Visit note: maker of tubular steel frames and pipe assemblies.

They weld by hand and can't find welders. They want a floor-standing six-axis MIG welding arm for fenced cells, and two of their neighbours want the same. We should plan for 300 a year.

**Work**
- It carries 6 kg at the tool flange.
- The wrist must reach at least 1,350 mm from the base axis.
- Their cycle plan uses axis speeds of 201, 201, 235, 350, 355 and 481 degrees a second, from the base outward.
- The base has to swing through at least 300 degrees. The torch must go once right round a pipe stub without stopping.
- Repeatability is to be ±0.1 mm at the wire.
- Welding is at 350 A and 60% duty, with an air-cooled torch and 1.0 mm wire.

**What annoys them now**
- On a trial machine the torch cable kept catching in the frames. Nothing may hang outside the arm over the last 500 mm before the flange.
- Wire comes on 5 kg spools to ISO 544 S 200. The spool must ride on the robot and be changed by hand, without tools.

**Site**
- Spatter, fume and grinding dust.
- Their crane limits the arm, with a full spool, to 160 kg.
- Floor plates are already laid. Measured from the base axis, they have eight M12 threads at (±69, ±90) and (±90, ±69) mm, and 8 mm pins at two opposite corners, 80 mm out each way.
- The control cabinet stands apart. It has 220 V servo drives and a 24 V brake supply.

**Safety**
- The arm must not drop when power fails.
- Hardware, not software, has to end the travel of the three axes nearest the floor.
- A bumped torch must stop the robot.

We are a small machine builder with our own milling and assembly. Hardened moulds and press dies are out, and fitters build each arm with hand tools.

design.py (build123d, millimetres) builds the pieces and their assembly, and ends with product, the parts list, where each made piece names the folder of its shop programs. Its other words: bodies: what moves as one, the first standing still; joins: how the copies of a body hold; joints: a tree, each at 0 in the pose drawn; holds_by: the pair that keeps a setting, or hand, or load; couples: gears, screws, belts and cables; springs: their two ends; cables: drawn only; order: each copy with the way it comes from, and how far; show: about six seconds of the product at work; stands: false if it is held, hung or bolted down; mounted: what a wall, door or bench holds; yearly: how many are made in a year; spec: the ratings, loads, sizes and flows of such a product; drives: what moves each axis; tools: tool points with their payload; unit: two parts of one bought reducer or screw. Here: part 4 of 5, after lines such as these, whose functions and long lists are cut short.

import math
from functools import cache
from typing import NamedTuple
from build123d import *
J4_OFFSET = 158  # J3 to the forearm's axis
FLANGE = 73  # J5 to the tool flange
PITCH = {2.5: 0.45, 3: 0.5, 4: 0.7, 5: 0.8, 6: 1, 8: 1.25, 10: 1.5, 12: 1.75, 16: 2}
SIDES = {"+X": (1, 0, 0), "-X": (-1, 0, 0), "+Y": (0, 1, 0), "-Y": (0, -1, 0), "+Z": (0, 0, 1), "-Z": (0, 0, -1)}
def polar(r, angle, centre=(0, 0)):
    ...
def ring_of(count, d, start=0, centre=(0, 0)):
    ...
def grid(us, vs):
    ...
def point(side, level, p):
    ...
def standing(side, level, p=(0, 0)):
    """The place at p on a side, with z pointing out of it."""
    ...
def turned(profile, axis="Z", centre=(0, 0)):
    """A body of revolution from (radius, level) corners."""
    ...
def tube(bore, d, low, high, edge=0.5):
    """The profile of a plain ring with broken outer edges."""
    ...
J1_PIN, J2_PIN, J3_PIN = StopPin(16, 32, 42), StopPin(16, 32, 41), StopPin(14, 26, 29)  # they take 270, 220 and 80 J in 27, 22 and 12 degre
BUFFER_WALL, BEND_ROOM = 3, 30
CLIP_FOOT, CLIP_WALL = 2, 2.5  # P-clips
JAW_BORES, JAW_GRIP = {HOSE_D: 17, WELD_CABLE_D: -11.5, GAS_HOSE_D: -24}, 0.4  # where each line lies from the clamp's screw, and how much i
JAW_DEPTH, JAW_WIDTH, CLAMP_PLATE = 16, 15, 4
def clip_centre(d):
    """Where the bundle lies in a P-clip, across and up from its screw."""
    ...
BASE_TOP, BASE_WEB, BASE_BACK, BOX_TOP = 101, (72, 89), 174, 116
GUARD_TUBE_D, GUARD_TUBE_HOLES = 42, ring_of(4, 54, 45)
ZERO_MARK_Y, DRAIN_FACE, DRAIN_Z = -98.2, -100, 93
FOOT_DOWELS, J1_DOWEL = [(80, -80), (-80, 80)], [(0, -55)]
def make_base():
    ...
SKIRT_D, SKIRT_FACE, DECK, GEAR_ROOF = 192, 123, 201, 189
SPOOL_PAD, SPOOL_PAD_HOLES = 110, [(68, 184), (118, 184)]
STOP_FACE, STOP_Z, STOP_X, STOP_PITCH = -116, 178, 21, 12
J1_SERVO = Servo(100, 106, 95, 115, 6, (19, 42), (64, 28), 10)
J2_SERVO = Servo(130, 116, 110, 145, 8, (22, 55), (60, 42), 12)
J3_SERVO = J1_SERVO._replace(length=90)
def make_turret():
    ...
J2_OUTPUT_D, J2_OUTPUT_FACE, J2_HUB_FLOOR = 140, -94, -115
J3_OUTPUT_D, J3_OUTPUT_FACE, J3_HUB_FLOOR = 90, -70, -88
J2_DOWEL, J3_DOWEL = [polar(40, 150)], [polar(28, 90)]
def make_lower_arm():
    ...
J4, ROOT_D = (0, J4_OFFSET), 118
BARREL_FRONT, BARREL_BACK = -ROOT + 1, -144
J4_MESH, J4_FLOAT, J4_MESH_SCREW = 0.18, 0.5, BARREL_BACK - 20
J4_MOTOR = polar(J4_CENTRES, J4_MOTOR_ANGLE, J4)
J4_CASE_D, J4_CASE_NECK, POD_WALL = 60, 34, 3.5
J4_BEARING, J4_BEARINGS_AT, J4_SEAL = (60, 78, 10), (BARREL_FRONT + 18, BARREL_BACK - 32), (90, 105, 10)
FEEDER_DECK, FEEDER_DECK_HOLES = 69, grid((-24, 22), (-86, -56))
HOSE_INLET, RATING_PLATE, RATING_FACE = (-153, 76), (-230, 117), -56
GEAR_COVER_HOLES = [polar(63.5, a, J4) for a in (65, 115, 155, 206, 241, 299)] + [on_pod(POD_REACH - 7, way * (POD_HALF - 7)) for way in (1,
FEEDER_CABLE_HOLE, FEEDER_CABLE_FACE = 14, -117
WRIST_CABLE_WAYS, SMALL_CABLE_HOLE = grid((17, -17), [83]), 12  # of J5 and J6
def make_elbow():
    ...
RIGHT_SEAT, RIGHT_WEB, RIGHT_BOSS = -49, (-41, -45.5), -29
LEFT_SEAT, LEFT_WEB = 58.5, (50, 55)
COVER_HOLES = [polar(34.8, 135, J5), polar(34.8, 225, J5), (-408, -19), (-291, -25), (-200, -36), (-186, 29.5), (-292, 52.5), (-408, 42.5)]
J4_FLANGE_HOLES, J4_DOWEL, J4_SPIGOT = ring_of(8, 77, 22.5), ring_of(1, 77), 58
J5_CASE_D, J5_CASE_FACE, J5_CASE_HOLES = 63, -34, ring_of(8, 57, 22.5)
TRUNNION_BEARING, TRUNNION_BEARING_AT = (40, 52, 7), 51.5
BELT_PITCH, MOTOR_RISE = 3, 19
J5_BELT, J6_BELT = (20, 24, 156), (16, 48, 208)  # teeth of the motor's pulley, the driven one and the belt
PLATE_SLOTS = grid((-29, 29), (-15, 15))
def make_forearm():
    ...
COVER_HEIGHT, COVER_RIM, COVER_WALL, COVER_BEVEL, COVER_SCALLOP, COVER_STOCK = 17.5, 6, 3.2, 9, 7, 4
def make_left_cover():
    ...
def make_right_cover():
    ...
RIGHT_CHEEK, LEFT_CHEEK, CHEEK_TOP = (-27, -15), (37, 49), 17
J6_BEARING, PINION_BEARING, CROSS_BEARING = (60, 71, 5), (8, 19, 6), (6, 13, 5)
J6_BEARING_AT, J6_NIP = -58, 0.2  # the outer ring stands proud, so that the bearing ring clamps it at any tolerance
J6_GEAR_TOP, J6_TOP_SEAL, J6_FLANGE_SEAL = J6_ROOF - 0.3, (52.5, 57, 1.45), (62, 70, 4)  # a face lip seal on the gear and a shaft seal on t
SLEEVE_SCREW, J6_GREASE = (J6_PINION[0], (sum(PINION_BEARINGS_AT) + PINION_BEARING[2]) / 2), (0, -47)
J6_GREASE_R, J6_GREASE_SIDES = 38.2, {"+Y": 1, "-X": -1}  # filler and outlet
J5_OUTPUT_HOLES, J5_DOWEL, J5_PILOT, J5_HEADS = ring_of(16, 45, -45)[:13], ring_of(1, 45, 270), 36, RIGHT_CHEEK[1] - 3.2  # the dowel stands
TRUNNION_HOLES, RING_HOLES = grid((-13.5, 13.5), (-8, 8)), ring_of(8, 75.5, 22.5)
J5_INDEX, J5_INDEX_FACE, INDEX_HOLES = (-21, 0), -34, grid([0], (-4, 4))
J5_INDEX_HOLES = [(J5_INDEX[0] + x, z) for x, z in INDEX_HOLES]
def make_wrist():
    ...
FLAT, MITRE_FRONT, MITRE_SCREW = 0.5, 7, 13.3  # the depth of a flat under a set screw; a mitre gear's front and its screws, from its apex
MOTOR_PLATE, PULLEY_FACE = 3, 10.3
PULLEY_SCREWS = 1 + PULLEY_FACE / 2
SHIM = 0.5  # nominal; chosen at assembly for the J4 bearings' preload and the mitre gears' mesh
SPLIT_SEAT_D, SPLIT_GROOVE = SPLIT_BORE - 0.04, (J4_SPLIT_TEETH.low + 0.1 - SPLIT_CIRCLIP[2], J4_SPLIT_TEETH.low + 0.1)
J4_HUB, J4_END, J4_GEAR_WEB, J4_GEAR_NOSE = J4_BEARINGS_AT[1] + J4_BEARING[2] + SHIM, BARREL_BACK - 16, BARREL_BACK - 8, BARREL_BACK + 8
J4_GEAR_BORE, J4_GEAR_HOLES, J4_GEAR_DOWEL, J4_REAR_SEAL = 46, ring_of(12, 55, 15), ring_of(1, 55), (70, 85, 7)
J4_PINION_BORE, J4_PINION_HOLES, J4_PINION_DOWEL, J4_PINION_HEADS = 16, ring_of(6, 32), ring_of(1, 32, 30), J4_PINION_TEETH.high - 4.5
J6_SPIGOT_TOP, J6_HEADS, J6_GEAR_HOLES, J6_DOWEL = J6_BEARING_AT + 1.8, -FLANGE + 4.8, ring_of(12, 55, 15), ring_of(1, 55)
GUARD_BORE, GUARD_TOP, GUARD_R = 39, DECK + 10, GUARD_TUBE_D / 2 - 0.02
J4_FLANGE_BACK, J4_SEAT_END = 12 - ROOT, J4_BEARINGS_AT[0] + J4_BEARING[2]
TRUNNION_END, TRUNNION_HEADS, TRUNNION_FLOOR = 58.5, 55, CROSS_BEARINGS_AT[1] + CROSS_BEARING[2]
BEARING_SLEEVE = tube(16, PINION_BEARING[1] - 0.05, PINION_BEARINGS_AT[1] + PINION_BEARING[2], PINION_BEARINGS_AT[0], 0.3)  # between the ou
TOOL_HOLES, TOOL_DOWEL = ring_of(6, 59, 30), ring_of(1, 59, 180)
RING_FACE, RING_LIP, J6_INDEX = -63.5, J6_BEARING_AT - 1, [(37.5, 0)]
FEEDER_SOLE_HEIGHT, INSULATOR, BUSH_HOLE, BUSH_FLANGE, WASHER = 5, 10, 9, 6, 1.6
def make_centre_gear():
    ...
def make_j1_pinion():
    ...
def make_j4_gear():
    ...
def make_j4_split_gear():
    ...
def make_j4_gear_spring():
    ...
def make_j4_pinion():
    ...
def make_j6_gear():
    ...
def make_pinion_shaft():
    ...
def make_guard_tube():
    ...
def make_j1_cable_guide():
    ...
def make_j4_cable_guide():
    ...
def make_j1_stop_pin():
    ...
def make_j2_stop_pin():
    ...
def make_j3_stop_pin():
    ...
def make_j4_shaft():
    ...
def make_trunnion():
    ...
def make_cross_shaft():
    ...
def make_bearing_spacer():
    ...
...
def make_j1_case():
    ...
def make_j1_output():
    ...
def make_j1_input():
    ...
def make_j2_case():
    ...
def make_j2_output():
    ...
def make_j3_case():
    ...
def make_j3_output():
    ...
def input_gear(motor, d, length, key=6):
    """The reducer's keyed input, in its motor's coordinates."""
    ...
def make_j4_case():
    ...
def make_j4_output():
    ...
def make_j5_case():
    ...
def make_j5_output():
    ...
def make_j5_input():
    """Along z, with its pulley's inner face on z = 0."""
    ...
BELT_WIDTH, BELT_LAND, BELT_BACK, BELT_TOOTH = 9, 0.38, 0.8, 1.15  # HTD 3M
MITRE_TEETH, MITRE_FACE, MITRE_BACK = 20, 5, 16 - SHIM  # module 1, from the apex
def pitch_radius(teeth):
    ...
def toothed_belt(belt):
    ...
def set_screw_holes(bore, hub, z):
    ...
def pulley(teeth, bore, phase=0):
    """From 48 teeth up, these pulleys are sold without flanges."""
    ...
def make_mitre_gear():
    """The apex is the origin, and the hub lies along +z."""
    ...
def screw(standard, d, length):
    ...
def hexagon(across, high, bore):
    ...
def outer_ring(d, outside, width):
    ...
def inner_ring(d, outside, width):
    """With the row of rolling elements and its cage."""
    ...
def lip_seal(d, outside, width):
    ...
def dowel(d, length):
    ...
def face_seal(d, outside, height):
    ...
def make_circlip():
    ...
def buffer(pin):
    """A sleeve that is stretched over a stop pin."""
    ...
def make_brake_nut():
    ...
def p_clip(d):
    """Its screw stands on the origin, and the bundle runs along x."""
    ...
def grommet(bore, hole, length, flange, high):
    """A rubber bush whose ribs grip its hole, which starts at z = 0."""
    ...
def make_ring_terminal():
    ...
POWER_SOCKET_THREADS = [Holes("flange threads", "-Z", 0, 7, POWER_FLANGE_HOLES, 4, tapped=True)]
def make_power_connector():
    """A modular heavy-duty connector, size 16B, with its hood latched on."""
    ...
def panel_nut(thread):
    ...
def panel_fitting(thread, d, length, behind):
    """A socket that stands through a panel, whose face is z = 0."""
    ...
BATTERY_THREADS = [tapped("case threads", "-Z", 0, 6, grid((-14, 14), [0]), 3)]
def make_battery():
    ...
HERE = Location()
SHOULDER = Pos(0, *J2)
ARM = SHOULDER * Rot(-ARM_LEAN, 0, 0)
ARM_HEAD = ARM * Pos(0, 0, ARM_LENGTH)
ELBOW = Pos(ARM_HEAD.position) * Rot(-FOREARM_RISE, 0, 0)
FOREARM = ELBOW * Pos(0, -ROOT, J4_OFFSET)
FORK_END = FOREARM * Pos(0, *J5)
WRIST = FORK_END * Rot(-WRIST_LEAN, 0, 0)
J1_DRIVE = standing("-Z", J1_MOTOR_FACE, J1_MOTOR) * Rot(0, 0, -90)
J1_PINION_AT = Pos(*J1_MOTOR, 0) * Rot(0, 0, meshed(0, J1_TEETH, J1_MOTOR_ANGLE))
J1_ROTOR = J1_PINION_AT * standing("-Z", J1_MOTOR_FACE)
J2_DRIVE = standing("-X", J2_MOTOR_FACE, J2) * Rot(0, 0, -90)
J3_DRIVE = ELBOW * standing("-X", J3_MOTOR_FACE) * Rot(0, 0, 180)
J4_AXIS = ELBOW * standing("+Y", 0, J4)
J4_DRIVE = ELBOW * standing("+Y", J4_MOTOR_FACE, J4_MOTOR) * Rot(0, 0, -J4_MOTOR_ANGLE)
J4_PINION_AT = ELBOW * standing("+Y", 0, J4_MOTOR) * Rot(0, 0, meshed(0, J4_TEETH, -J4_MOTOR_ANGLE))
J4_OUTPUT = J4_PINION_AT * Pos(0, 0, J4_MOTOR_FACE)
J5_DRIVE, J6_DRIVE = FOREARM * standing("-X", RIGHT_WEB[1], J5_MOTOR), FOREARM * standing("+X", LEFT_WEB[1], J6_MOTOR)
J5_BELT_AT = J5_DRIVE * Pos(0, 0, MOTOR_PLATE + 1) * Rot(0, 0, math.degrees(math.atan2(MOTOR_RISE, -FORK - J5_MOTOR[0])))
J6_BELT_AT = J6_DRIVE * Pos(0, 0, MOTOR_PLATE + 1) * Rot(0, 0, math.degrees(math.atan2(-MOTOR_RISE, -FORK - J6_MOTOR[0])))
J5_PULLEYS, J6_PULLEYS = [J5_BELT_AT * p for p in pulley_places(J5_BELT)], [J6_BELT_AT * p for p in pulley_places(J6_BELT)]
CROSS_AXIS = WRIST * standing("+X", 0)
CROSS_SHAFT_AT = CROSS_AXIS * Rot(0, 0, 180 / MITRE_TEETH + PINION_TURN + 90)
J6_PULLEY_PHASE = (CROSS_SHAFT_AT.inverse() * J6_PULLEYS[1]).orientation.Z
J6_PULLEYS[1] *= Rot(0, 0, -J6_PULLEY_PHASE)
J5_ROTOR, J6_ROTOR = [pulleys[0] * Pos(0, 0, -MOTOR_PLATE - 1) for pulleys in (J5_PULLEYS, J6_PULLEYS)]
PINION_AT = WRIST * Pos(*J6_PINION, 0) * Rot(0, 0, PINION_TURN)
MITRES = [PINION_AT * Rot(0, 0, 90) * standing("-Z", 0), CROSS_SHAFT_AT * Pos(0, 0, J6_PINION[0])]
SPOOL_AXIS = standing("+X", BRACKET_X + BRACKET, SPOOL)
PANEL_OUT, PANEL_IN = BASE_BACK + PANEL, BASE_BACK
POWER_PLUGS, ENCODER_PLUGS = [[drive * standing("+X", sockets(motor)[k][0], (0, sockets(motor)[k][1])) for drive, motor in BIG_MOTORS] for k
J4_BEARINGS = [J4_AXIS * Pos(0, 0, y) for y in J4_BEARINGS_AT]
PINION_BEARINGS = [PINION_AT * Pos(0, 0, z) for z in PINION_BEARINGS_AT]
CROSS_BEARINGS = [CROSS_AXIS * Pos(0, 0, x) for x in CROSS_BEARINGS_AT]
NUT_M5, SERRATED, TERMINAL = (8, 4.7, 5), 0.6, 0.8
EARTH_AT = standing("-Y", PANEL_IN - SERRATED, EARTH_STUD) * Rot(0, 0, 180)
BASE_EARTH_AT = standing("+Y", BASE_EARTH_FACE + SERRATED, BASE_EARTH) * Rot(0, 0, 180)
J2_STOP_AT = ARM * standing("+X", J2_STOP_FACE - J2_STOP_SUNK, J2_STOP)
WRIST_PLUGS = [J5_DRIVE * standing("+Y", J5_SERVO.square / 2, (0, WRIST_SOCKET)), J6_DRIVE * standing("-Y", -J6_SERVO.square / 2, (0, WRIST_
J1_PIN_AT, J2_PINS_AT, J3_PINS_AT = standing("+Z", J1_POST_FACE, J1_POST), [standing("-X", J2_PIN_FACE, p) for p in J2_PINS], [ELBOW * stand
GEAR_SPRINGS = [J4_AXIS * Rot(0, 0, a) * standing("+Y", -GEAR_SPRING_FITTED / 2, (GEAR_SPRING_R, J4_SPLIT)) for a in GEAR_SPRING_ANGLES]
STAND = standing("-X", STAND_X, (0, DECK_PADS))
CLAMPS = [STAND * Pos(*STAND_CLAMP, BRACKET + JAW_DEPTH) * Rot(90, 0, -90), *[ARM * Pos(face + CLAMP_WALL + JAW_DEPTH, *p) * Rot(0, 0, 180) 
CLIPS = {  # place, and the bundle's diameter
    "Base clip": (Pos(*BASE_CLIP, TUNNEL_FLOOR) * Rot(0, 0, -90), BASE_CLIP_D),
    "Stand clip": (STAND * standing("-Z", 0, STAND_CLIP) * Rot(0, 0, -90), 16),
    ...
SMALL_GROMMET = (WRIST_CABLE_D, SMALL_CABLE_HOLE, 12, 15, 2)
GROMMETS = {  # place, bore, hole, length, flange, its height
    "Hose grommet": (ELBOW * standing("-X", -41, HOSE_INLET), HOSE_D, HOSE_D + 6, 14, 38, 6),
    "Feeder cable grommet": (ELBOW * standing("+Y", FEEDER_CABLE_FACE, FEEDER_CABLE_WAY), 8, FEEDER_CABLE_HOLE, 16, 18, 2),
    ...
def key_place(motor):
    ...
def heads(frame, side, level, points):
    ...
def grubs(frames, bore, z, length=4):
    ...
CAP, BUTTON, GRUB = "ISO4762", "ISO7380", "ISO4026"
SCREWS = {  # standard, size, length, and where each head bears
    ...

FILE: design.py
    "J4 mesh screw": (GRUB, 4, 5, heads(ELBOW, "+X", J4_MOTOR[0] + J4_CASE_D / 2 + 5, [(J4_MESH_SCREW, J4_MOTOR[1])])),
    "J4 gear screw": (CAP, 3, 16, heads(J4_AXIS, "+Z", J4_GEAR_WEB, J4_GEAR_HOLES)),
    "J4 pinion screw": (CAP, 4, 12, heads(J4_PINION_AT, "+Z", J4_PINION_HEADS, J4_PINION_HOLES)),
    "Gear cover screw": (CAP, 4, 16, heads(ELBOW, "+Y", BARREL_BACK + GEAR_COVER, GEAR_COVER_HOLES)),
    "Feeder bracket screw": (CAP, 6, 18, heads(ELBOW, "+Z", FEEDER_DECK + FEEDER_BRACKET, FEEDER_DECK_HOLES)),
    "Feeder screw": (CAP, 6, 30, heads(ELBOW, "+Z", FEEDER_SOLE_TOP + BUSH_FLANGE + WASHER, FEEDER_HOLES)),
    "J4 flange screw": (CAP, 5, 22, heads(ELBOW, "+Y", J4_FLANGE_BACK, [(x, z + J4_OFFSET) for x, z in J4_FLANGE_HOLES])),
    "J5 case screw": (CAP, 3, 16, heads(FORK_END, "-X", J5_CASE_BACK + 3.5, J5_CASE_HOLES)),
    "J5 motor screw": (BUTTON, 3, 8, heads(J5_DRIVE, "+Z", MOTOR_PLATE, SMALL_MOTOR_HOLES)),
    "J6 motor screw": (BUTTON, 3, 8, heads(J6_DRIVE, "+Z", MOTOR_PLATE, SMALL_MOTOR_HOLES)),
    "J5 plate screw": (BUTTON, 3, 8, heads(J5_DRIVE, "+Z", MOTOR_PLATE, PLATE_SLOTS)),
    "J6 plate screw": (BUTTON, 3, 8, heads(J6_DRIVE, "+Z", MOTOR_PLATE, PLATE_SLOTS)),
    "Right cover screw": (CAP, 3, 12, heads(FOREARM, "-X", RIGHT_SEAT - COVER_SCALLOP, COVER_HOLES)),
    "Left cover screw": (CAP, 3, 12, heads(FOREARM, "+X", LEFT_SEAT + COVER_SCALLOP, COVER_HOLES)),
    "J5 output screw": (CAP, 3, 16, heads(WRIST, "+X", J5_HEADS, J5_OUTPUT_HOLES)),
    "J5 index screw": (BUTTON, 3, 6, heads(WRIST, "-Y", J5_INDEX_FACE - INDEX_SHEET, J5_INDEX_HOLES)),
    "Sleeve screw": (GRUB, 4, 4, heads(WRIST, "+Y", BEARING_SLEEVE[2][0] + 4, [SLEEVE_SCREW])),
    "J6 grease plug": (BUTTON, 3, 5, [WRIST * standing(side, way * J6_GREASE_R, J6_GREASE) for side, way in J6_GREASE_SIDES.items()]),
    "Trunnion screw": (CAP, 3, 12, heads(CROSS_AXIS, "+Z", TRUNNION_HEADS, TRUNNION_HOLES)),
    "Bearing ring screw": (CAP, 2.5, 12, heads(WRIST, "-Z", RING_FACE, RING_HOLES)),
    "Tool flange screw": (CAP, 2.5, 16, heads(WRIST, "-Z", J6_HEADS, J6_GEAR_HOLES)),
    "Sensor screw": (CAP, 4, 12, heads(WRIST, "-Z", SENSOR_FLANGE, TOOL_HOLES)),
    "J5 motor pulley screw": (GRUB, 3, 4, grubs(J5_PULLEYS[:1], 6 - 2 * FLAT, PULLEY_SCREWS)),
    "J5 pulley screw": (GRUB, 3, 5, grubs(J5_PULLEYS[1:], 8 - 2 * FLAT, PULLEY_SCREWS, 5)),
    "J6 motor pulley screw": (GRUB, 3, 3, grubs(J6_PULLEYS[:1], 6 - 2 * FLAT, PULLEY_SCREWS, 3)),
    "J6 pulley screw": (GRUB, 3, 8, grubs(J6_PULLEYS[1:], 6 - 2 * FLAT, PULLEY_SCREWS, 8)),
    "Pinion mitre screw": (GRUB, 3, 4, grubs(MITRES[:1], 6 - 2 * FLAT, MITRE_SCREW)),
    "Cross mitre screw": (GRUB, 3, 4, grubs(MITRES[1:], 6 - 2 * FLAT, MITRE_SCREW)),
}
DOWELS = {  # diameter, length, the piece that they are pressed into, and where each one's inner end stands
    "J1 dowel": (8, 20, None, heads(HERE, "+Z", BASE_WEB[1] - 10, J1_DOWEL)),
    "J2 dowel": (8, 20, None, heads(ARM, "-X", J2_OUTPUT_FACE + 11, J2_DOWEL)),
    "J3 dowel": (6, 16, None, heads(ARM_HEAD, "-X", J3_OUTPUT_FACE + 9, J3_DOWEL)),
    "J4 dowel": (5, 16, "Forearm", heads(FOREARM, "+Y", -8, J4_DOWEL)),
    "J4 gear dowel": (3, 12, "J4 shaft", heads(J4_AXIS, "+Z", J4_END - 6, J4_GEAR_DOWEL)),
    "J4 pinion dowel": (4, 12, None, heads(J4_OUTPUT, "+Z", J4_OUTPUT_FACE - 6, J4_PINION_DOWEL)),
    "J5 dowel": (3, 12, None, heads(WRIST, "+X", RIGHT_CHEEK[0] - 6, J5_DOWEL)),
    "J6 gear pin": (2.5, 10, "Tool flange", heads(WRIST, "+Z", J6_SPIGOT_TOP - 6, J6_DOWEL)),
    "J6 index pin": (2.5, 10, "Bearing ring", heads(WRIST, "-Z", RING_FACE + 5, J6_INDEX)),
    "Tool dowel": (4, 10, None, heads(WRIST, "+Z", -FLANGE - 6, TOOL_DOWEL)),  # shut in between two blind holes
    "Drive pin": (8, 20, "Spool hub", heads(SPOOL_AXIS, "+Z", HUB_BACK, DRIVE_PIN)),
}
SLIP_PINS = ("J1 dowel", "J2 dowel", "J3 dowel", "J4 pinion dowel", "J5 dowel")  # ISO 2338 h8: each slides, greased, into its reducer's H7 hole, and a blind slot shuts it in


def copies(piece, places):
    return [place * piece for place in places]


def screws(name):
    return copies(screw(*SCREWS[name][:3]), SCREWS[name][3])


def clip(name):
    return CLIPS[name][0] * p_clip(CLIPS[name][1])


def dowels(name):
    return copies(dowel(*DOWELS[name][:2]), DOWELS[name][3])


if __name__ == "__main__":
    assembly = Compound(children=[
        HERE * make_base(),  # Base-1
        HERE * make_guard_tube(),  # Guard tube-1
        Pos(0, ZERO_MARK_Y, BASE_TOP) * make_zero_mark(),  # Zero mark-1
        standing("-Y", PANEL_OUT) * make_connector_plate(),  # Connector plate-1
        standing("+Y", PANEL_OUT, POWER_SOCKET) * make_power_connector(),  # Power connector-1
        standing("+Y", PANEL_OUT, SIGNAL_SOCKET) * panel_fitting(*PANEL_FITTINGS["Signal socket"][1:], 12),  # Signal socket-1
        standing("+Y", PANEL_OUT, WELD_SOCKET) * panel_fitting(*PANEL_FITTINGS["Welding socket"][1:], 12),  # Welding socket-1
        standing("+Y", PANEL_OUT, GAS_SOCKET) * panel_fitting(*PANEL_FITTINGS["Gas fitting"][1:], 12),  # Gas fitting-1
        standing("-Y", PANEL_IN, SIGNAL_SOCKET) * panel_nut(20),  # Signal socket nut-1
        standing("-Y", PANEL_IN, WELD_SOCKET) * panel_nut(24),  # Welding socket nut-1
        standing("-Y", PANEL_IN, GAS_SOCKET) * panel_nut(14),  # Gas fitting nut-1
        *copies(turned(tube(5.3, 10, -SERRATED, 0, 0.1)), [EARTH_AT, BASE_EARTH_AT]),  # Earth washer
        *copies(hexagon(*NUT_M5), [EARTH_AT, EARTH_AT * Pos(0, 0, NUT_M5[1] + TERMINAL)]),  # Earth nut
        *copies(make_ring_terminal(), [EARTH_AT * Pos(0, 0, NUT_M5[1]), BASE_EARTH_AT]),  # Earth terminal
        J1_PIN_AT * make_j1_stop_pin(),  # J1 stop pin-1
        J1_PIN_AT * buffer(J1_PIN),  # J1 buffer-1
        HERE * make_j1_cable_guide(),  # J1 cable guide-1
        CLIPS["Base clip"][0] * Pos(0, 0, CLIP_FOOT) * hexagon(*NUT_M5),  # Base clip nut-1
        standing("-Y", PANEL_IN, BOARD_AT) * make_battery(),  # Battery-1
        *copies(hexagon(5.5, BOARD_STANDOFF, 3), heads(HERE, "-Y", PANEL_IN, STANDOFF_HOLES)),  # Standoff
        standing("-Y", PANEL_IN - BOARD_STANDOFF, BOARD_AT) * make_battery_board(),  # Battery board-1
        HERE * make_j1_output(),  # J1 reducer output-1
        HERE * make_j1_case(),  # J1 reducer case-1
        HERE * make_j1_input(),  # J1 reducer input-1
        HERE * make_centre_gear(),  # J1 centre gear-1
        HERE * make_turret(),  # Turret-1
        standing("-Z", GEAR_ROOF + 7) * lip_seal(GUARD_TUBE_D, 62, 7),  # J1 seal-1
        J1_PINION_AT * make_j1_pinion(),  # J1 pinion-1
        J1_DRIVE * servo_housing(J1_SERVO),  # J1 motor stator-1
        J1_ROTOR * servo_rotor(J1_SERVO),  # J1 motor rotor-1
        J1_DRIVE * servo_brake(J1_SERVO),  # J1 motor brake-1
        J1_DRIVE * servo_encoder(J1_SERVO),  # J1 motor encoder-1
        J1_ROTOR * key_place(J1_SERVO) * parallel_key(*servo_key(J1_SERVO)[0]),  # J1 motor key-1
        J2_DRIVE * servo_housing(J2_SERVO),  # J2 motor stator-1
        J2_DRIVE * servo_rotor(J2_SERVO),  # J2 motor rotor-1
        J2_DRIVE * servo_brake(J2_SERVO),  # J2 motor brake-1
        J2_DRIVE * servo_encoder(J2_SERVO),  # J2 motor encoder-1
        J2_DRIVE * key_place(J2_SERVO) * parallel_key(*servo_key(J2_SERVO)[0]),  # J2 motor key-1
        J3_DRIVE * servo_housing(J3_SERVO),  # J3 motor stator-1
        J3_DRIVE * servo_rotor(J3_SERVO),  # J3 motor rotor-1
        J3_DRIVE * servo_brake(J3_SERVO),  # J3 motor brake-1
        J3_DRIVE * servo_encoder(J3_SERVO),  # J3 motor encoder-1
        J3_DRIVE * key_place(J3_SERVO) * parallel_key(*servo_key(J3_SERVO)[0]),  # J3 motor key-1
        *copies(plug(*POWER_PLUG), POWER_PLUGS),  # Power plug

        *copies(plug(*ENCODER_PLUG), ENCODER_PLUGS),  # Encoder plug
        SHOULDER * make_j2_case(),  # J2 reducer case-1
        ARM * make_j2_output(),  # J2 reducer output-1
        J2_DRIVE * input_gear(J2_SERVO, 38, 57),  # J2 reducer input-1
        *copies(make_j1_stop(), heads(HERE, "-Y", STOP_FACE, grid((-STOP_X, STOP_X), [STOP_Z]))),  # J1 stop
        *copies(make_j2_stop_pin(), J2_PINS_AT),  # J2 stop pin
        *copies(buffer(J2_PIN), J2_PINS_AT),  # J2 buffer
        STAND * make_harness_stand(),  # Harness stand-1
        *copies(make_clamp_jaw(), [place * Rot(0, turn, 0) * Pos(0, 0, -JAW_WIDTH / 2) for place in CLAMPS for turn in (0, 180)]),  # Clamp jaw
        *copies(make_clamp_plate(), [place * standing("-X", -JAW_DEPTH) for place in CLAMPS]),  # Clamp plate
        clip("Base clip"),  # Base clip-1
        clip("Stand clip"),  # Stand clip-1
        clip("Deck clip"),  # Deck clip-1
        clip("J5 cable clip"),  # J5 cable clip-1
        clip("J6 cable clip"),  # J6 cable clip-1
        *copies(make_bracket_spacer(), heads(HERE, "+X", SPOOL_PAD, SPOOL_PAD_HOLES)),  # Bracket spacer
        standing("+X", BRACKET_X) * make_spool_bracket(),  # Spool bracket-1
        Pos(0, 0, BRACKET_TOP) * make_conduit_guide(),  # Conduit guide-1
        Pos(*CONDUIT, BRACKET_TOP + GUIDE_PLATE) * panel_fitting(COUPLING, 16, 12, 9),  # Conduit coupling-1
        standing("-Z", BRACKET_TOP, CONDUIT) * panel_nut(COUPLING),  # Conduit nut-1
        *copies(hexagon(7, 3.2, 4), heads(HERE, "-Z", BRACKET_TOP - BRACKET, GUIDE_HOLES)),  # Guide nut
        SPOOL_AXIS * make_spool_guard(),  # Spool guard-1
        SPOOL_AXIS * make_spindle(),  # Spool spindle-1
        SPOOL_AXIS * Pos(0, 0, PAD_SEAT) * make_brake_pad(),  # Brake pad-1
        SPOOL_AXIS * make_spool_hub(),  # Spool hub-1
        SPOOL_AXIS * Pos(0, 0, HUB_SHOULDER) * make_brake_washer(),  # Brake washer-1
        SPOOL_AXIS * Pos(0, 0, SPRING_AT) * make_brake_spring(),  # Brake spring-1
        SPOOL_AXIS * Pos(0, 0, SPRING_AT + SPRING_FITTED) * turned(tube(10.5, 30, 0, NUT_WASHER, 0.2)),  # Brake nut washer-1
        SPOOL_AXIS * Pos(0, 0, SPRING_AT + SPRING_FITTED + NUT_WASHER) * make_brake_nut(),  # Brake nut-1
        SPOOL_AXIS * Pos(0, 0, SPOOL_AT) * make_spool(),  # Spool-1
        SPOOL_AXIS * Pos(0, 0, SPOOL_AT) * make_wire_coil(),  # Wire coil-1
        SPOOL_AXIS * make_spool_cap(),  # Spool cap-1
        ARM * make_lower_arm(),  # Lower arm-1
        J2_STOP_AT * make_j2_stop(),  # J2 stop-1
        ARM_HEAD * make_j3_output(),  # J3 reducer output-1
        ELBOW * make_j3_case(),  # J3 reducer case-1
        J3_DRIVE * input_gear(J3_SERVO, 32, 45),  # J3 reducer input-1
        ELBOW * make_elbow(),  # Elbow housing-1
        *copies(make_j3_stop_pin(), J3_PINS_AT),  # J3 stop pin
        *copies(buffer(J3_PIN), J3_PINS_AT),  # J3 buffer
        GROMMETS["Hose grommet"][0] * grommet(*GROMMETS["Hose grommet"][1:]),  # Hose grommet-1
        GROMMETS["Feeder cable grommet"][0] * grommet(*GROMMETS["Feeder cable grommet"][1:]),  # Feeder cable grommet-1
        GROMMETS["J4 cable grommet"][0] * grommet(*GROMMETS["J4 cable grommet"][1:]),  # J4 cable grommet-1
        GROMMETS["J5 cable grommet"][0] * grommet(*SMALL_GROMMET),  # J5 cable grommet-1
        GROMMETS["J6 cable grommet"][0] * grommet(*SMALL_GROMMET),  # J6 cable grommet-1
        ELBOW * standing("+X", RATING_FACE - RATING_SHEET, RATING_PLATE) * make_rating_plate(),  # Rating plate-1
        J4_AXIS * Pos(0, 0, BARREL_FRONT + 1) * lip_seal(*J4_SEAL),  # J4 seal-1
        *copies(outer_ring(*J4_BEARING), J4_BEARINGS),  # J4 bearing outer ring
        *copies(inner_ring(*J4_BEARING), J4_BEARINGS),  # J4 bearing inner ring
        J4_AXIS * make_j4_shaft(),  # J4 shaft-1
        J4_AXIS * Pos(0, 0, J4_HUB - SHIM) * make_j4_shim(),  # J4 shim-1
        J4_AXIS * make_j4_gear(),  # J4 gear-1
        J4_AXIS * make_j4_split_gear(),  # J4 split gear-1
        *copies(make_j4_gear_spring(), GEAR_SPRINGS),  # J4 gear spring
        J4_AXIS * Pos(0, 0, SPLIT_GROOVE[0]) * make_circlip(),  # J4 circlip-1
        J4_AXIS * make_j4_cable_guide(),  # J4 cable guide-1
        J4_DRIVE * make_j4_motor(),  # J4 motor-1
        J4_DRIVE * small_servo_rotor(J4_SERVO),  # J4 motor shaft-1
        J4_DRIVE * Pos(J4_SERVO.shaft[0] / 2 - 0.6 * J4_KEY[0], 0, J4_KEY_MIDDLE) * parallel_key(*J4_KEY),  # J4 motor key-1
        J4_DRIVE * make_j4_case(),  # J4 reducer case-1
        J4_DRIVE * input_gear(J4_SERVO, 33.5, J4_SERVO.shaft[1], J4_KEY[0]),  # J4 reducer input-1
        J4_OUTPUT * make_j4_output(),  # J4 reducer output-1
        J4_PINION_AT * make_j4_pinion(),  # J4 pinion-1
        ELBOW * standing("-Y", BARREL_BACK + J4_REAR_SEAL[2], J4) * lip_seal(*J4_REAR_SEAL),  # J4 rear seal-1
        ELBOW * standing("-Y", BARREL_BACK + GEAR_COVER) * make_gear_cover(),  # J4 gear cover-1
        ELBOW * Pos(0, 0, FEEDER_DECK) * make_feeder_bracket(),  # Feeder bracket-1
        ELBOW * Pos(0, 0, FEEDER_DECK + FEEDER_BRACKET) * make_feeder_insulator(),  # Feeder insulator-1
        ELBOW * make_feeder(),  # Wire feeder-1
        *copies(make_insulating_bush(), heads(ELBOW, "+Z", FEEDER_SOLE_TOP, FEEDER_HOLES)),  # Insulating bush
        *copies(turned(tube(6.4, 12, 0, WASHER, 0.1)), heads(ELBOW, "+Z", FEEDER_SOLE_TOP + BUSH_FLANGE, FEEDER_HOLES)),  # Feeder washer
        FOREARM * make_forearm(),  # Forearm-1
        FOREARM * Pos(LEFT_SEAT, 0, 0) * make_left_cover(),  # Left cover-1
        FOREARM * Pos(RIGHT_SEAT, 0, 0) * make_right_cover(),  # Right cover-1
        *copies(make_motor_plate(), [J5_DRIVE, J6_DRIVE]),  # Motor plate
        J5_DRIVE * small_servo_case(J5_SERVO, "+Y"),  # J5 motor-1
        J5_ROTOR * small_servo_rotor(J5_SERVO),  # J5 motor shaft-1
        J6_DRIVE * small_servo_case(J6_SERVO, "-Y"),  # J6 motor-1
        J6_ROTOR * small_servo_rotor(J6_SERVO),  # J6 motor shaft-1
        *copies(make_wrist_plug(), WRIST_PLUGS),  # Wrist motor plug
        J5_PULLEYS[0] * pulley(J5_BELT[0], 6),  # J5 motor pulley-1
        J5_PULLEYS[1] * pulley(J5_BELT[1], 8),  # J5 pulley-1
        J6_PULLEYS[0] * pulley(J6_BELT[0], 6),  # J6 motor pulley-1
        J6_PULLEYS[1] * pulley(J6_BELT[1], 6, J6_PULLEY_PHASE),  # J6 pulley-1
        J5_BELT_AT * toothed_belt(J5_BELT),  # J5 belt-1
        J6_BELT_AT * toothed_belt(J6_BELT),  # J6 belt-1
        FORK_END * make_j5_case(),  # J5 reducer case-1
        J5_PULLEYS[1] * make_j5_input(),  # J5 reducer input-1
        WRIST * make_j5_output(),  # J5 reducer output-1
        CROSS_AXIS * Pos(0, 0, TRUNNION_BEARING_AT) * outer_ring(*TRUNNION_BEARING),  # Trunnion bearing outer ring-1
        CROSS_AXIS * Pos(0, 0, TRUNNION_BEARING_AT) * inner_ring(*TRUNNION_BEARING),  # Trunnion bearing inner ring-1
        WRIST * make_wrist(),  # Wrist body-1
        WRIST * standing("-Y", J5_INDEX_FACE, J5_INDEX) * make_j5_index(),  # J5 index-1
        CROSS_AXIS * make_trunnion(),  # Trunnion-1
        CROSS_SHAFT_AT * make_cross_shaft(),  # Cross shaft-1
        *copies(outer_ring(*CROSS_BEARING), CROSS_BEARINGS),  # Cross bearing outer ring
        *copies(inner_ring(*CROSS_BEARING), CROSS_BEARINGS),  # Cross bearing inner ring
        *copies(make_mitre_gear(), MITRES),  # Mitre gear
        *copies(turned(tube(6.1, 10, MITRE_BACK, MITRE_BACK + SHIM, 0.1)), MITRES),  # Mitre shim
        PINION_AT * make_pinion_shaft(),  # J6 pinion shaft-1
        *copies(outer_ring(*PINION_BEARING), PINION_BEARINGS),  # Pinion bearing outer ring
        *copies(inner_ring(*PINION_BEARING), PINION_BEARINGS),  # Pinion bearing inner ring
        PINION_AT * make_bearing_spacer(),  # Bearing spacer-1
        PINION_AT * make_bearing_sleeve(),  # Bearing sleeve-1
        PINION_AT * make_gearbox_cap(),  # Gearbox cap-1
        WRIST * make_j6_gear(),  # J6 gear-1
        WRIST * make_tool_flange(),  # Tool flange-1
        WRIST * Pos(0, 0, J6_BEARING_AT) * outer_ring(*J6_BEARING),  # J6 bearing outer ring-1
        WRIST * Pos(0, 0, J6_BEARING_AT) * inner_ring(*J6_BEARING),  # J6 bearing inner ring-1
        WRIST * make_j6_clamp_ring(),  # J6 clamp ring-1
        WRIST * Pos(0, 0, J6_GEAR_TOP) * face_seal(*J6_TOP_SEAL),  # J6 top seal-1
        WRIST * Pos(0, 0, RING_LIP - J6_FLANGE_SEAL[2]) * lip_seal(*J6_FLANGE_SEAL),  # J6 flange seal-1
        WRIST * make_bearing_ring(),  # Bearing ring-1
        WRIST * make_collision_sensor(),  # Collision sensor-1
        WRIST * make_torch_swivel(),  # Torch swivel-1
        WRIST * make_sensor_boot(),  # Sensor boot-1
        WRIST * make_neck_nut(),  # Neck nut-1
        WRIST * make_gooseneck(),  # Gooseneck-1
        WRIST * NOZZLE_AT * make_nozzle(),  # Gas nozzle-1
        WRIST * NOZZLE_AT * make_contact_tip(),  # Contact tip-1
        *screws("J1 output screw"),  # J1 output screw
        *screws("Guard tube screw"),  # Guard tube screw
        *screws("Zero mark screw"),  # Zero mark screw
        *screws("Drain plug"),  # Drain plug
        *screws("Connector plate screw"),  # Connector plate screw
        *screws("Earth stud"),  # Earth stud
        *screws("Connector screw"),  # Connector screw
        *screws("Standoff screw"),  # Standoff screw
        *screws("Board screw"),  # Board screw
        *screws("J1 case screw"),  # J1 case screw
        *screws("Centre gear screw"),  # Centre gear screw
        *screws("J1 pinion set screw"),  # J1 pinion set screw
        *screws("J1 motor screw"),  # J1 motor screw
        *screws("J2 case screw"),  # J2 case screw
        *screws("J2 motor screw"),  # J2 motor screw
        *screws("J1 stop screw"),  # J1 stop screw
        *screws("Filler plug"),  # Filler plug
        *screws("Base clip screw"),  # Base clip screw
        *screws("Stand screw"),  # Stand screw
        *screws("Stand clamp screw"),  # Stand clamp screw
        *screws("Arm clamp screw"),  # Arm clamp screw
        *screws("Clip screw"),  # Clip screw
        *screws("Spool bracket screw"),  # Spool bracket screw
        *screws("Spindle screw"),  # Spindle screw
        *screws("Guide screw"),  # Guide screw
        *screws("J2 output screw"),  # J2 output screw
        *screws("J3 output screw"),  # J3 output screw
        *screws("J2 stop screw"),  # J2 stop screw
        *screws("J3 case screw"),  # J3 case screw
        *screws("J3 motor screw"),  # J3 motor screw
        *screws("J3 filler plug"),  # J3 filler plug
        *screws("Rating plate screw"),  # Rating plate screw
        *screws("J4 motor screw"),  # J4 motor screw
        *screws("J4 pinion screw"),  # J4 pinion screw
        *screws("Gear cover screw"),  # Gear cover screw
        *screws("Feeder bracket screw"),  # Feeder bracket screw
        *screws("Feeder screw"),  # Feeder screw
        *screws("J4 flange screw"),  # J4 flange screw
        *screws("J5 case screw"),  # J5 case screw
        *screws("J5 motor screw"),  # J5 motor screw
        *screws("J6 motor screw"),  # J6 motor screw
        *screws("J5 plate screw"),  # J5 plate screw
        *screws("J6 plate screw"),  # J6 plate screw
        *screws("Right cover screw"),  # Right cover screw
        *screws("Left cover screw"),  # Left cover screw
        *screws("J5 output screw"),  # J5 output screw
        *screws("Trunnion screw"),  # Trunnion screw
        *screws("Bearing ring screw"),  # Bearing ring screw
        *screws("Tool flange screw"),  # Tool flange screw
        *screws("Sensor screw"),  # Sensor screw
        *screws("J5 motor pulley screw"),  # J5 motor pulley screw
        *screws("J5 pulley screw"),  # J5 pulley screw
        *screws("J6 motor pulley screw"),  # J6 motor pulley screw
        *screws("J6 pulley screw"),  # J6 pulley screw
        *screws("Pinion mitre screw"),  # Pinion mitre screw
        *screws("Cross mitre screw"),  # Cross mitre screw
        *screws("Earth screw"),  # Earth screw
        *screws("Outlet plug"),  # Outlet plug
        *screws("J3 outlet plug"),  # J3 outlet plug
        *screws("J4 grease plug"),  # J4 grease plug
        *screws("J4 mesh screw"),  # J4 mesh screw
        *screws("J4 gear screw"),  # J4 gear screw
        *screws("J5 index screw"),  # J5 index screw
        *screws("Sleeve screw"),  # Sleeve screw
        *screws("J6 grease plug"),  # J6 grease plug
        *dowels("J1 dowel"),  # J1 dowel
        *dowels("J2 dowel"),  # J2 dowel
        *dowels("J3 dowel"),  # J3 dowel
        *dowels("J4 dowel"),  # J4 dowel
        *dowels("J4 gear dowel"),  # J4 gear dowel
        *dowels("J4 pinion dowel"),  # J4 pinion dowel
        *dowels("J5 dowel"),  # J5 dowel
        *dowels("J6 gear pin"),  # J6 gear pin
        *dowels("J6 index pin"),  # J6 index pin
        *dowels("Tool dowel"),  # Tool dowel
        *dowels("Drive pin"),  # Drive pin
    ])


# ---- The product
COUNTS = {name: len(row[3]) for name, row in (SCREWS | DOWELS).items()} | {"Standoff": 4, "Power plug": 3, "Encoder plug": 3, "Insulating bush": 3, "Feeder washer": 3, "Clamp jaw": 6, "Clamp plate": 3, "J4 gear spring": 4}
COUNTS |= dict.fromkeys(["J1 stop", "Bracket spacer", "Guide nut", "Earth nut", "Earth washer", "Earth terminal", "Motor plate", "Mitre gear", "Mitre shim", "J2 stop pin", "J2 buffer", "J3 stop pin", "J3 buffer", "Wrist motor plug"], 2)
BLACK, GREY = "#2b2b2b paint", "#c6c6c6 paint"
IRON, CAST_ALU, GEAR_STEEL, SHAFT_STEEL, FREE_STEEL, SHEET_STEEL = "ductile iron", "aluminium A356", "case-hardening steel 16MnCr5", "steel C45", "free-cutting steel 11SMnPb30", "mild steel S235"
ACETAL, LAMINATE, STAINLESS, TOUGH_STEEL = "acetal (POM)", "phenolic laminate", "stainless steel 304", "alloy steel 42CrMo4"
MADE = {
    "Base": (IRON, BLACK), "Turret": (IRON, BLACK), "Lower arm": (IRON, GREY),
    "Elbow housing": (CAST_ALU, GREY), "Forearm": (CAST_ALU, GREY), "Left cover": (CAST_ALU, GREY), "Right cover": (CAST_ALU, GREY), "Wrist body": (CAST_ALU, GREY),
    "J4 gear cover": ("aluminium 6061-T6", GREY), "Gearbox cap": ("aluminium 6061-T6", "aluminium"), "Zero mark": (STAINLESS, "stainless steel"),
    "J1 centre gear": (GEAR_STEEL, "ground steel"), "J1 pinion": (GEAR_STEEL, "ground steel"), "J4 gear": (GEAR_STEEL, "ground steel"), "J4 pinion": (GEAR_STEEL, "ground steel"),
    "J6 gear": (GEAR_STEEL, "ground steel"), "J6 pinion shaft": (GEAR_STEEL, "ground steel"),
    "J4 shaft": (SHAFT_STEEL, "bright steel"), "Cross shaft": (SHAFT_STEEL, "bright steel"), "Trunnion": (SHAFT_STEEL, "bright steel"), "Tool flange": (SHAFT_STEEL, "blackened steel"),
    "Bearing ring": (SHAFT_STEEL, "blackened steel"), "Guard tube": (SHAFT_STEEL, "bright steel"), "Bearing spacer": (FREE_STEEL, "bright steel"),
    "Bracket spacer": (FREE_STEEL, "blackened steel"), "Spool spindle": (FREE_STEEL, "blackened steel"), "J2 stop": (SHEET_STEEL, "blackened steel"), "J1 stop": (SHEET_STEEL, "blackened steel"),
    "Connector plate": (SHEET_STEEL, BLACK), "Motor plate": (SHEET_STEEL, "zinc steel"), "Feeder bracket": (SHEET_STEEL, BLACK), "Spool bracket": ("structural steel S355", BLACK), "Rating plate": ("aluminium 5052-H32", BLACK),
    "Feeder insulator": (LAMINATE, "black plastic"), "Conduit guide": (LAMINATE, "#b0622c plastic"), "Insulating bush": (LAMINATE, "black plastic"), "Spool cap": (ACETAL, "black plastic"),
    "Spool guard": ("PC", "clear"), "Brake pad": ("felt", "grey felt"), "Battery board": ("FR4", "green"),
    "Spool hub": (ACETAL, "#e6dcb4 plastic"), "Brake washer": (STAINLESS, "stainless steel"), "Brake spring": (STAINLESS, "stainless steel"), "J5 index": (STAINLESS, "stainless steel"),
    "J4 shim": (STAINLESS, "stainless steel"), "Bearing sleeve": (FREE_STEEL, "bright steel"), "J6 clamp ring": (SHAFT_STEEL, "bright steel"),
    "J1 stop pin": (TOUGH_STEEL, "blackened steel"), "J2 stop pin": (TOUGH_STEEL, "blackened steel"), "J3 stop pin": (TOUGH_STEEL, "blackened steel"),
    "J4 split gear": (GEAR_STEEL, "ground steel"), "J4 gear spring": ("spring steel", "bright steel"), "J1 cable guide": (ACETAL, "black plastic"), "J4 cable guide": (ACETAL, "black plastic"),
    "Harness stand": ("structural steel S355", BLACK), "Clamp jaw": (ACETAL, "black plastic"), "Clamp plate": (SHEET_STEEL, "zinc steel"),
}


def folder(name):
    return name.lower().replace(" ", "_")


def every(*names):
    """All copies of these pieces; a name with a number stands for that copy."""
    return [copy for name in names for copy in ([name] if name.rpartition("-")[2].isdigit() else [f"{name}-{k + 1}" for k in range(COUNTS.get(name, 1))])]


def rings(bearing, k=1):
    return [f"{bearing} outer ring-{k}", f"{bearing} inner ring-{k}"]


def thread(d, pitch, start, end, male=False):
    return {"male": male, "d": d, "pitch": pitch, "from": list(start), "to": list(end)}


def threads(features):
    return [thread(f.d, PITCH[f.d], point(f.side, f.level, p), point(f.side, f.floor, p)) for f in features if getattr(f, "tapped", False) for p in f.at]


def unit(bought, finish, material="steel", **parts):
    """A bought unit's pieces: each with its grams, or with (grams, threads)."""
    return {name: {"bought": bought, "finish": finish, "material": material, "grams": spec[0] if isinstance(spec, tuple) else spec} | ({"threads": spec[1]} if isinstance(spec, tuple) else {}) for name, spec in parts.items()}


def item(name, bought, finish, material, grams, tapped_holes=None):
    return unit(bought, finish, material, **{name: (grams, tapped_holes) if tapped_holes else grams})


def servo(name, bought, motor, grams):
    (px, pz), (ex, ez) = sockets(motor)
    parts = {"stator": (0.62 * grams, [thread(POWER_PLUG[1], 1, (px, 0, pz), (px + 8, 0, pz), True)]), "rotor": 0.24 * grams, "brake": 0.1 * grams, "encoder": (0.04 * grams, [thread(ENCODER_PLUG[1], 1, (ex, 0, ez), (ex + 6, 0, ez), True)])}
    return unit(bought, "#202020 paint", **{f"{name} {part}": spec for part, spec in parts.items()})


def bearing(name, bought, grams):
    return unit(bought, "ground steel", "bearing steel", **{f"{name} outer ring": grams * 0.36, f"{name} inner ring": grams * 0.64})


def along_z(d, pitch, low, high, male=False):
    return [thread(d, pitch, (0, 0, low), (0, 0, high), male)]


PIECES = {name: {"folder": folder(name), "material": material, "finish": finish} for name, (material, finish) in MADE.items()}
PIECES["Spool hub"]["threads"] = along_z(*CAP_THREAD_SIZE, *HUB_THREAD)
PIECES["Spool spindle"]["threads"] = threads(SPINDLE_CUTS) + along_z(*SPINDLE_THREAD_SIZE, *SPINDLE_THREAD, True)
PIECES["Spool cap"]["threads"] = along_z(*CAP_THREAD_SIZE, *CAP_THREAD, True)
PIECES |= {name: {"bought": f"{standard} M{d}x{length}", "finish": "zinc steel" if name.endswith("plug") or name in ("Earth stud", "Earth screw", "J2 case screw", "Zero mark screw", "J5 index screw") else "blackened steel"} for name, (standard, d, length, _) in SCREWS.items()}
PIECES |= {"Guide nut": {"bought": "ISO4032 M4"}, "Earth nut": {"bought": "ISO4032 M5"}, "Base clip nut": {"bought": "ISO4032 M5"}, "Feeder washer": {"bought": "ISO7089 M6"}, "Brake nut": {"bought": "ISO7040 M10"}}
PIECES |= servo("J1 motor", "AC servo motor 100 frame, 220 V 1 kW, 3.2 N m at 3000 rpm, 5000 rpm at most, with 24 V brake and 17-bit absolute encoder", J1_SERVO, 4600)
PIECES |= servo("J3 motor", "AC servo motor 100 frame, 220 V 750 W, 2.4 N m at 3000 rpm, 5000 rpm at most, with 24 V brake and 17-bit absolute encoder", J3_SERVO, 3900)
PIECES |= servo("J2 motor", "AC servo motor 130 frame, 220 V 2 kW, 6.4 N m at 3000 rpm, 4500 rpm at most, with 24 V brake and 17-bit absolute encoder", J2_SERVO, 9500)
PIECES |= unit("AC servo motor 42 frame, 220 V 150 W, 0.48 N m at 3000 rpm, 6000 rpm at most, with 24 V brake and absolute encoder", "#202020 paint", **{"J4 motor": 560, "J4 motor shaft": 130})
PIECES |= unit("AC servo motor 40 frame, 220 V 100 W, 0.32 N m at 3000 rpm, 6000 rpm at most, with 24 V brake and absolute encoder", "#202020 paint", **{"J5 motor": (520, threads(small_servo_holes(J5_SERVO))), "J5 motor shaft": 110})
PIECES |= unit("AC servo motor 40 frame, 220 V 150 W, 0.48 N m at 3000 rpm, 6000 rpm at most, with 24 V brake and absolute encoder", "#202020 paint", **{"J6 motor": (650, threads(small_servo_holes(J6_SERVO))), "J6 motor shaft": 130})
PIECES |= unit("hollow cycloidal reducer with main bearings and seal, 36.6 to 1, 314 N m, bore 44", "blackened steel", **{"J1 reducer case": 4300, "J1 reducer output": (4500, threads(J1_OUTPUT_THREADS)), "J1 reducer input": (900, threads(J1_INPUT_THREADS))})
PIECES |= unit("cycloidal reducer with main bearings and seal, 121 to 1, 600 N m", "blackened steel", **{"J2 reducer case": 3500, "J2 reducer output": (6000, threads(J2_OUTPUT_THREADS)), "J2 reducer input": 320})
PIECES |= unit("cycloidal reducer with main bearings and seal, 121 to 1, 245 N m", "blackened steel", **{"J3 reducer case": 1450, "J3 reducer output": (2150, threads(J3_OUTPUT_THREADS)), "J3 reducer input": 160})
PIECES |= unit("strain wave reducer, flat unit 17 with crossed roller bearing and keyed hub, 50 to 1, 16 N m, 34 N m peak", "blackened steel", **{"J4 reducer case": (250, threads(J4_CASE_THREADS)), "J4 reducer output": (130, threads(J4_OUTPUT_THREADS)), "J4 reducer input": 60})
PIECES |= unit("strain wave reducer, flat unit 17 with crossed roller bearing and input shaft, 80 to 1, 22 N m", "blackened steel", **{"J5 reducer case": 210, "J5 reducer output": (280, threads(J5_OUTPUT_THREADS)), "J5 reducer input": 70})
PIECES |= bearing("J4 bearing", "sealed angular contact bearing 71812, 60 x 78 x 10", 105) | bearing("Trunnion bearing", "sealed ball bearing 6808 C3, 40 x 52 x 7", 33)
PIECES |= bearing("Cross bearing", "sealed ball bearing 686, 6 x 13 x 5", 3) | bearing("Pinion bearing", "sealed ball bearing 698, 8 x 19 x 6", 7) | bearing("J6 bearing", "slim crossed roller bearing 60 x 71 x 5", 38)
PIECES |= unit("four-roll wire feeder with gas valve, 24 V 80 W, wire 0.8 to 1.2", "#e2e2e2 paint", "aluminium", **{"Wire feeder": 3500})
PIECES |= unit("robot MIG torch neck, 350 A, air cooled, 20 degrees", "chrome", "copper", **{"Neck nut": (45, along_z(24, 1.5, SENSOR_END, BOOT_END)), "Gooseneck": 190, "Gas nozzle": 30, "Contact tip": 14})
PIECES |= unit("insulated torch mount with a 24 V collision switch and an endless swivel for current, gas and wire, with two slip rings for the switch", "aluminium", "aluminium",
               **{"Collision sensor": (480, along_z(24, 1.5, SENSOR_END, BOOT_END + 0.5, True)), "Torch swivel": 70})
PIECES |= unit("spool ISO 544 S 200 of copper-coated MIG wire, 1.0 mm, 5 kg", "#2e2e2e plastic", "PS", **{"Spool": 220, "Wire coil": 5000})
for name, underside in (("J5 motor", 1), ("J6 motor", -1)):
    PIECES[name]["threads"].append(thread(WRIST_PLUG[1], 1, *[(0, underside * (J5_SERVO.square / 2 - depth), WRIST_SOCKET) for depth in (0, 7)]))
PIECES["Neck nut"]["finish"], PIECES["Contact tip"]["finish"] = "#262626 plastic", "copper"
PIECES["Wire coil"] |= {"finish": "brass", "material": "steel"}
for (name, (_, d, _, _)), bought in zip(PANEL_FITTINGS.items(), ("circular connector M23, 19 poles, panel thread M20, with plug", "insulated welding cable panel socket 35-50, 350 A", "bulkhead gas fitting M14 for 6 mm hose")):
    pitch = 1.5 if d >= 20 else 1
    PIECES |= item(name, bought, "nickel", "brass", 0.16 * d * d, along_z(d, pitch, -12, 0, True)) | item(f"{name} nut", f"panel nut M{d}x{pitch}", "nickel", "brass", 0.05 * d * PANEL_NUTS[d][1], along_z(d, pitch, 0, PANEL_NUTS[d][1]))

for name, (_, bore, hole, length, _, _) in GROMMETS.items():
    PIECES |= item(name, f"ribbed rubber cable bush, bore {bore}, for a {hole} hole, {length} long", "black rubber", "rubber", hole * length / 45)
for name, (_, d) in CLIPS.items():
    PIECES |= item(name, f"P-clip {d} mm, rubber-lined steel, long leg, M5", "zinc steel", "steel", 3 + d / 2)
for name, pin in (("J1 buffer", J1_PIN), ("J2 buffer", J2_PIN), ("J3 buffer", J3_PIN)):
    PIECES |= item(name, f"polyurethane buffer sleeve {pin.d} x {pin.d + 2 * BUFFER_WALL} x {pin.free - 1}, 95 Shore A", "black rubber", "rubber", round(pin.d * pin.free / 75))
for name, (d, length, _, _) in DOWELS.items():
    bought = f"dowel pin {d} h8 x {length}, steel, ISO 2338" if name in SLIP_PINS else f"hardened dowel pin {d} m6 x {length}, steel, ISO 8734"
    PIECES |= item(name, bought, "ground steel", "steel", round(0.006 * d * d * length, 1))
for name, teeth, bore in (("J5 motor pulley", J5_BELT[0], 6), ("J5 pulley", J5_BELT[1], 8), ("J6 motor pulley", J6_BELT[0], 6), ("J6 pulley", J6_BELT[1], 6)):
    PIECES |= item(name, f"hubless timing pulley HTD 3M, {teeth} teeth, 9 mm belt, bore {bore}", "aluminium", "aluminium 6061", teeth**2 / 45, threads(set_screw_holes(bore, 2 * (pitch_radius(teeth) - BELT_LAND), PULLEY_SCREWS)))
for name, belt in (("J5 belt", J5_BELT), ("J6 belt", J6_BELT)):
    PIECES |= item(name, f"timing belt HTD 3M, 9 wide, endless, {belt[2] * BELT_PITCH} long", "black rubber", "rubber", 11)
    PIECES[name]["flexible"] = True
for row in [
    ("Mitre gear", "case-hardened and lapped mitre gear, module 1, 20 teeth, face 5, bore 6", "blackened steel", "steel", 12, threads(set_screw_holes(6, 14, MITRE_SCREW))),
    ("J1 motor key", "parallel key 6 x 6 x 30", "bright steel", "steel", 8), ("J3 motor key", "parallel key 6 x 6 x 30", "bright steel", "steel", 8), ("J2 motor key", "parallel key 6 x 6 x 43", "bright steel", "steel", 12),
    ("J4 motor key", "parallel key 3 x 3 x 10", "bright steel", "steel", 0.7), ("Mitre shim", "shim washer 6 x 10 x 0.5", "bright steel", "steel", 0.2),
    ("Brake nut washer", "large washer ISO 7093 M10", "zinc steel", "steel", 12), ("Earth washer", "serrated contact washer DIN 6798 A 5.3", "zinc steel", "spring steel", 0.3),
    ("J4 rear seal", "rotary shaft seal 70 x 85 x 7, type A, nbr", "black rubber", "rubber", 25),
    ("J1 seal", "rotary shaft seal 42 x 62 x 7, type A, nbr", "black rubber", "rubber", 20), ("J4 seal", "rotary shaft seal 90 x 105 x 10, type A, nbr", "black rubber", "rubber", 45),
    ("J6 flange seal", "thin rotary shaft seal 62 x 70 x 4, springless lip, nbr", "black rubber", "rubber", 5),
    ("J6 top seal", "spring-energised PTFE face lip seal 52.5 x 57, 1.7 high for a 1.45 gland, light spring", "black plastic", "PTFE", 1),
    ("Wrist motor plug", "keyed circular hybrid plug M12 for motor, brake and encoder, right-angle", "#202020 paint", "aluminium", 8, along_z(WRIST_PLUG[1], 1, -6, 0, True)),
    ("J4 circlip", "external circlip DIN 471 70 x 2.5", "blackened steel", "spring steel", 22), ("Earth terminal", "crimp ring terminal M5, 2.5 mm2", "tin", "copper", 0.9),
    ("Conduit coupling", "push-in coupling M12x1 for a 10 mm wire conduit", "black plastic", "brass", 16, along_z(COUPLING, 1, -9, 0, True)),
    ("Conduit nut", "panel nut M12x1", "nickel", "brass", 1, along_z(COUPLING, 1, 0, PANEL_NUTS[COUPLING][1])),
    ("Sensor boot", "rubber boot of the collision mount, 74 x 75", "black rubber", "rubber", 130),
    ("Power plug", "keyed circular power plug M22, 6 poles, right-angle", "#202020 paint", "aluminium", 30, along_z(POWER_PLUG[1], 1, 0, 8)),
    ("Encoder plug", "keyed circular encoder plug M16, 7 poles, right-angle", "#202020 paint", "aluminium", 15, along_z(ENCODER_PLUG[1], 1, 0, 6)),
    ("Power connector", "modular heavy-duty connector size 16B with hood: 3 poles 690 V 40 A, 20 poles 500 V 16 A, 12 poles 250 V 10 A, and earth", "#d8d8d8 paint", "aluminium", 560, threads(POWER_SOCKET_THREADS)),
    ("Battery", "encoder battery, two lithium ER14335 cells in a case, 3.6 V 3.3 Ah", "black plastic", "ABS", 35, threads(BATTERY_THREADS)),
    ("Standoff", "hexagon standoff M3 x 20", "brass", "brass", 3, along_z(3, 0.5, 0, BOARD_STANDOFF)),
]:
    PIECES |= item(*row)
PIECES["J4 circlip"]["flexible"] = True


def at(frame, *p):
    return [round(v, 3) for v in (frame * Pos(*(p or (0, 0, 0)))).position]


def way(frame, side="+Z"):
    return [round(v, 6) for v in (frame * Pos(SIDES[side])).position - frame.position]


def hinge(name, on, moves, frame, side, limits=None):
    return {"name": name, "type": "hinge", "on": on, "moves": moves, "at": at(frame), "axis": way(frame, side)} | ({"range": limits} if limits else {})


def put(names, side=None, travel=0, frame=HERE):
    """A step of the order: these copies, or a group, come from that side."""
    return {"put": [names] if names[0] == "@" else every(*names.split(", "))} | ({"from": way(frame, side), "travel": travel} if side else {})


def steer(name, frame, *moves):
    """A step for copies that come round a corner: their moves, from their place outward."""
    return put(name) | {"path": [[round(a - b, 3) for a, b in zip(at(frame, *move), at(frame))] for move in moves]}


def fasten(*names):
    """The steps that drive these screws, one for each direction that they come from."""
    steps = []
    for name in names:
        _, _, length, places = SCREWS[name]
        for direction in dict.fromkeys(tuple(way(p)) for p in places):
            steps.append({"put": [copy for copy, p in zip(every(name), places) if tuple(way(p)) == direction], "from": list(direction), "travel": length + 1})
    return steps


def press(*names):
    """The steps that press or slide these dowels in."""
    return [put(name, "+Z", DOWELS[name][1], DOWELS[name][3][0]) for name in names]


def group(name, *steps):
    return {"group": name, "steps": list(steps)}


def motor_parts(name):
    return ", ".join(f"{name} {part}" for part in ("stator", "rotor", "brake", "encoder"))


def clamp(k):
    return [f"Clamp jaw-{2 * k - 1}", f"Clamp jaw-{2 * k}", f"Clamp plate-{k}"]


def pair(name, k=1):
    return ", ".join(rings(name, k))


def cable(d, *runs, finish="black rubber"):
    """runs: (body, frame, points) along the cable's way."""
    marks = [(body, Vector(at(frame, *p))) for body, frame, *points in runs for p in points]
    steps = [(b[1] - a[1]) for a, b in zip(marks, marks[1:])]
    ways = [steps[0], *(a.normalized() * b.length + b.normalized() * a.length for a, b in zip(steps, steps[1:])), steps[-1]]
    return {"d": d, "finish": finish, "through": [[body, list(p), [round(v, 3) for v in w.normalized()]] for (body, p), w in zip(marks, ways)]}


TRUNK_START, RISER_BEND, LOOP_LEAN, LOOP_SPRING = (-12, 120, 27), 48, 20, 292
ARM_LINE = [(-133, -6, 250), (-120, -2, 400)]


def in_clip(name, u=0, v=0):
    """The way through a P-clip, so far across and up from its middle."""
    place, d = CLIPS[name]
    y, z = clip_centre(d)
    return [at(place, x, y + u, z + v) for x in (-7, 7)]


def in_clamp(k, d):
    """A line's way through a harness clamp: down through the stand's, and up through the arm's."""
    return [at(CLAMPS[k], 0, JAW_BORES[d], z if k else -z) for z in (-JAW_WIDTH / 2, JAW_WIDTH / 2)]


def through_j1(start, x, y, grip, *onward):
    """From the connector plate through the base's clip and up the guard tube, where it stands at x, y; then over a slack loop and down into its grip on the stand."""
    clipped = in_clip("Base clip", x, y)
    bend = [(x, *polar(RISER_BEND - y, angle, (RISER_BEND, clipped[0][2] - y + RISER_BEND))) for angle in (270, 240, 210, 180)]
    up, down = Vector(x + LOOP_LEAN, y, LOOP_SPRING), Vector(*grip[0][:2], LOOP_SPRING)
    loop = [(up + down + (up - down) * u + Vector(0, 0, (up - down).length * v)) / 2 for u, v in ring_of(12, 2)[:7]]
    return ("base", HERE, *start, *clipped, *bend, (x, y, 130)), ("turret", HERE, (x, y, GUARD_TOP - 12), (x, y, GUARD_TOP), *loop, *grip, *onward)


def through_arm(d):
    """From the lower arm's first clamp to its second."""
    return "lower arm", HERE, *in_clamp(1, d), *[at(ARM, x, y - JAW_BORES[d], z) for x, y, z in ARM_LINE], *in_clamp(2, d)


def through_j4(side, name):
    """Out of its grommet, over a free loop behind the elbow, and beside the torch cable through the J4 shaft to its clip."""
    x, low = WRIST_CABLE_WAYS[side < 0]
    r = (J4_OFFSET - low) / 2
    loop = [(x, *polar(r, angle, (FEEDER_CABLE_FACE + 6, low + r))) for angle in range(-90, 91, 30)]
    return ("elbow", ELBOW, (x, BARREL_BACK + 4, low), (x, FEEDER_CABLE_FACE, low), *loop, (x, BARREL_BACK, J4_OFFSET)), ("forearm", FOREARM, (x, 0, 0), (x, -110, -4)), ("forearm", HERE, *in_clip(name)[::-side])


# Faces and screws that close a grease room go in with sealant; set screws and all screws up to M5 with thread locker
ORDER = [
    group("J1 reducer", put("J1 reducer case, J1 reducer output, J1 reducer input"), put("J1 centre gear", "+Z", 10), *fasten("Centre gear screw")),
    group("turret", put("Turret"), put("J1 seal", "-Z", 80), put("@J1 reducer", "-Z", 70), *fasten("J1 case screw")),
    group("panel", put("Connector plate"), put("Power connector, Signal socket, Welding socket, Gas fitting", "+Y", 20), put("Signal socket nut, Welding socket nut, Gas fitting nut", "-Y", 15), *fasten("Connector screw"),
          *fasten("Earth stud"), put("Earth washer-1", "-Y", 19), put("Earth nut-1", "-Y", 19), put("Earth terminal-1", "-Y", 14), put("Earth nut-2", "-Y", 14),
          put("Battery, Standoff", "-Y", 10), *fasten("Standoff screw"), put("Battery board", "-Y", 10), *fasten("Board screw")),
    group("J1 drive", put(motor_parts("J1 motor")), put("J1 motor key-1", "+X", 10, J1_ROTOR), put("J1 pinion", "-Z", 40), *fasten("J1 pinion set screw")),
    group("J2 drive", put(motor_parts("J2 motor")), put("J2 motor key", "+X", 10, J2_DRIVE)),
    group("J3 drive", put(motor_parts("J3 motor")), put("J3 motor key-1", "+X", 10, J3_DRIVE)),
    group("J4 drive", put("J4 motor, J4 motor shaft"), put("J4 motor key", "+X", 10, J4_DRIVE)),
    group("J4 reducer", put("J4 reducer case, J4 reducer output, J4 reducer input"), *press("J4 pinion dowel"), put("J4 pinion", "+Y", 15, ELBOW), *fasten("J4 pinion screw")),
    group("gear cover", put("J4 gear cover"), put("J4 rear seal", "-Y", 10, ELBOW)),
    group("J5 reducer", put("J5 reducer case, J5 reducer output, J5 reducer input"), *press("J5 dowel")),
    group("torch mount", put("Collision sensor, Torch swivel"), *press("Tool dowel")),
    group("hub", put("Spool hub"), *press("Drive pin")),
    group("J5 drive", put("J5 motor, J5 motor shaft"), put("Motor plate-1", "-X", 25), *fasten("J5 motor screw"), put("J5 motor pulley", "-X", 20), *fasten("J5 motor pulley screw")),
    group("J6 drive", put("J6 motor, J6 motor shaft"), put("Motor plate-2", "+X", 25), *fasten("J6 motor screw"), put("J6 motor pulley", "+X", 20), *fasten("J6 motor pulley screw")),
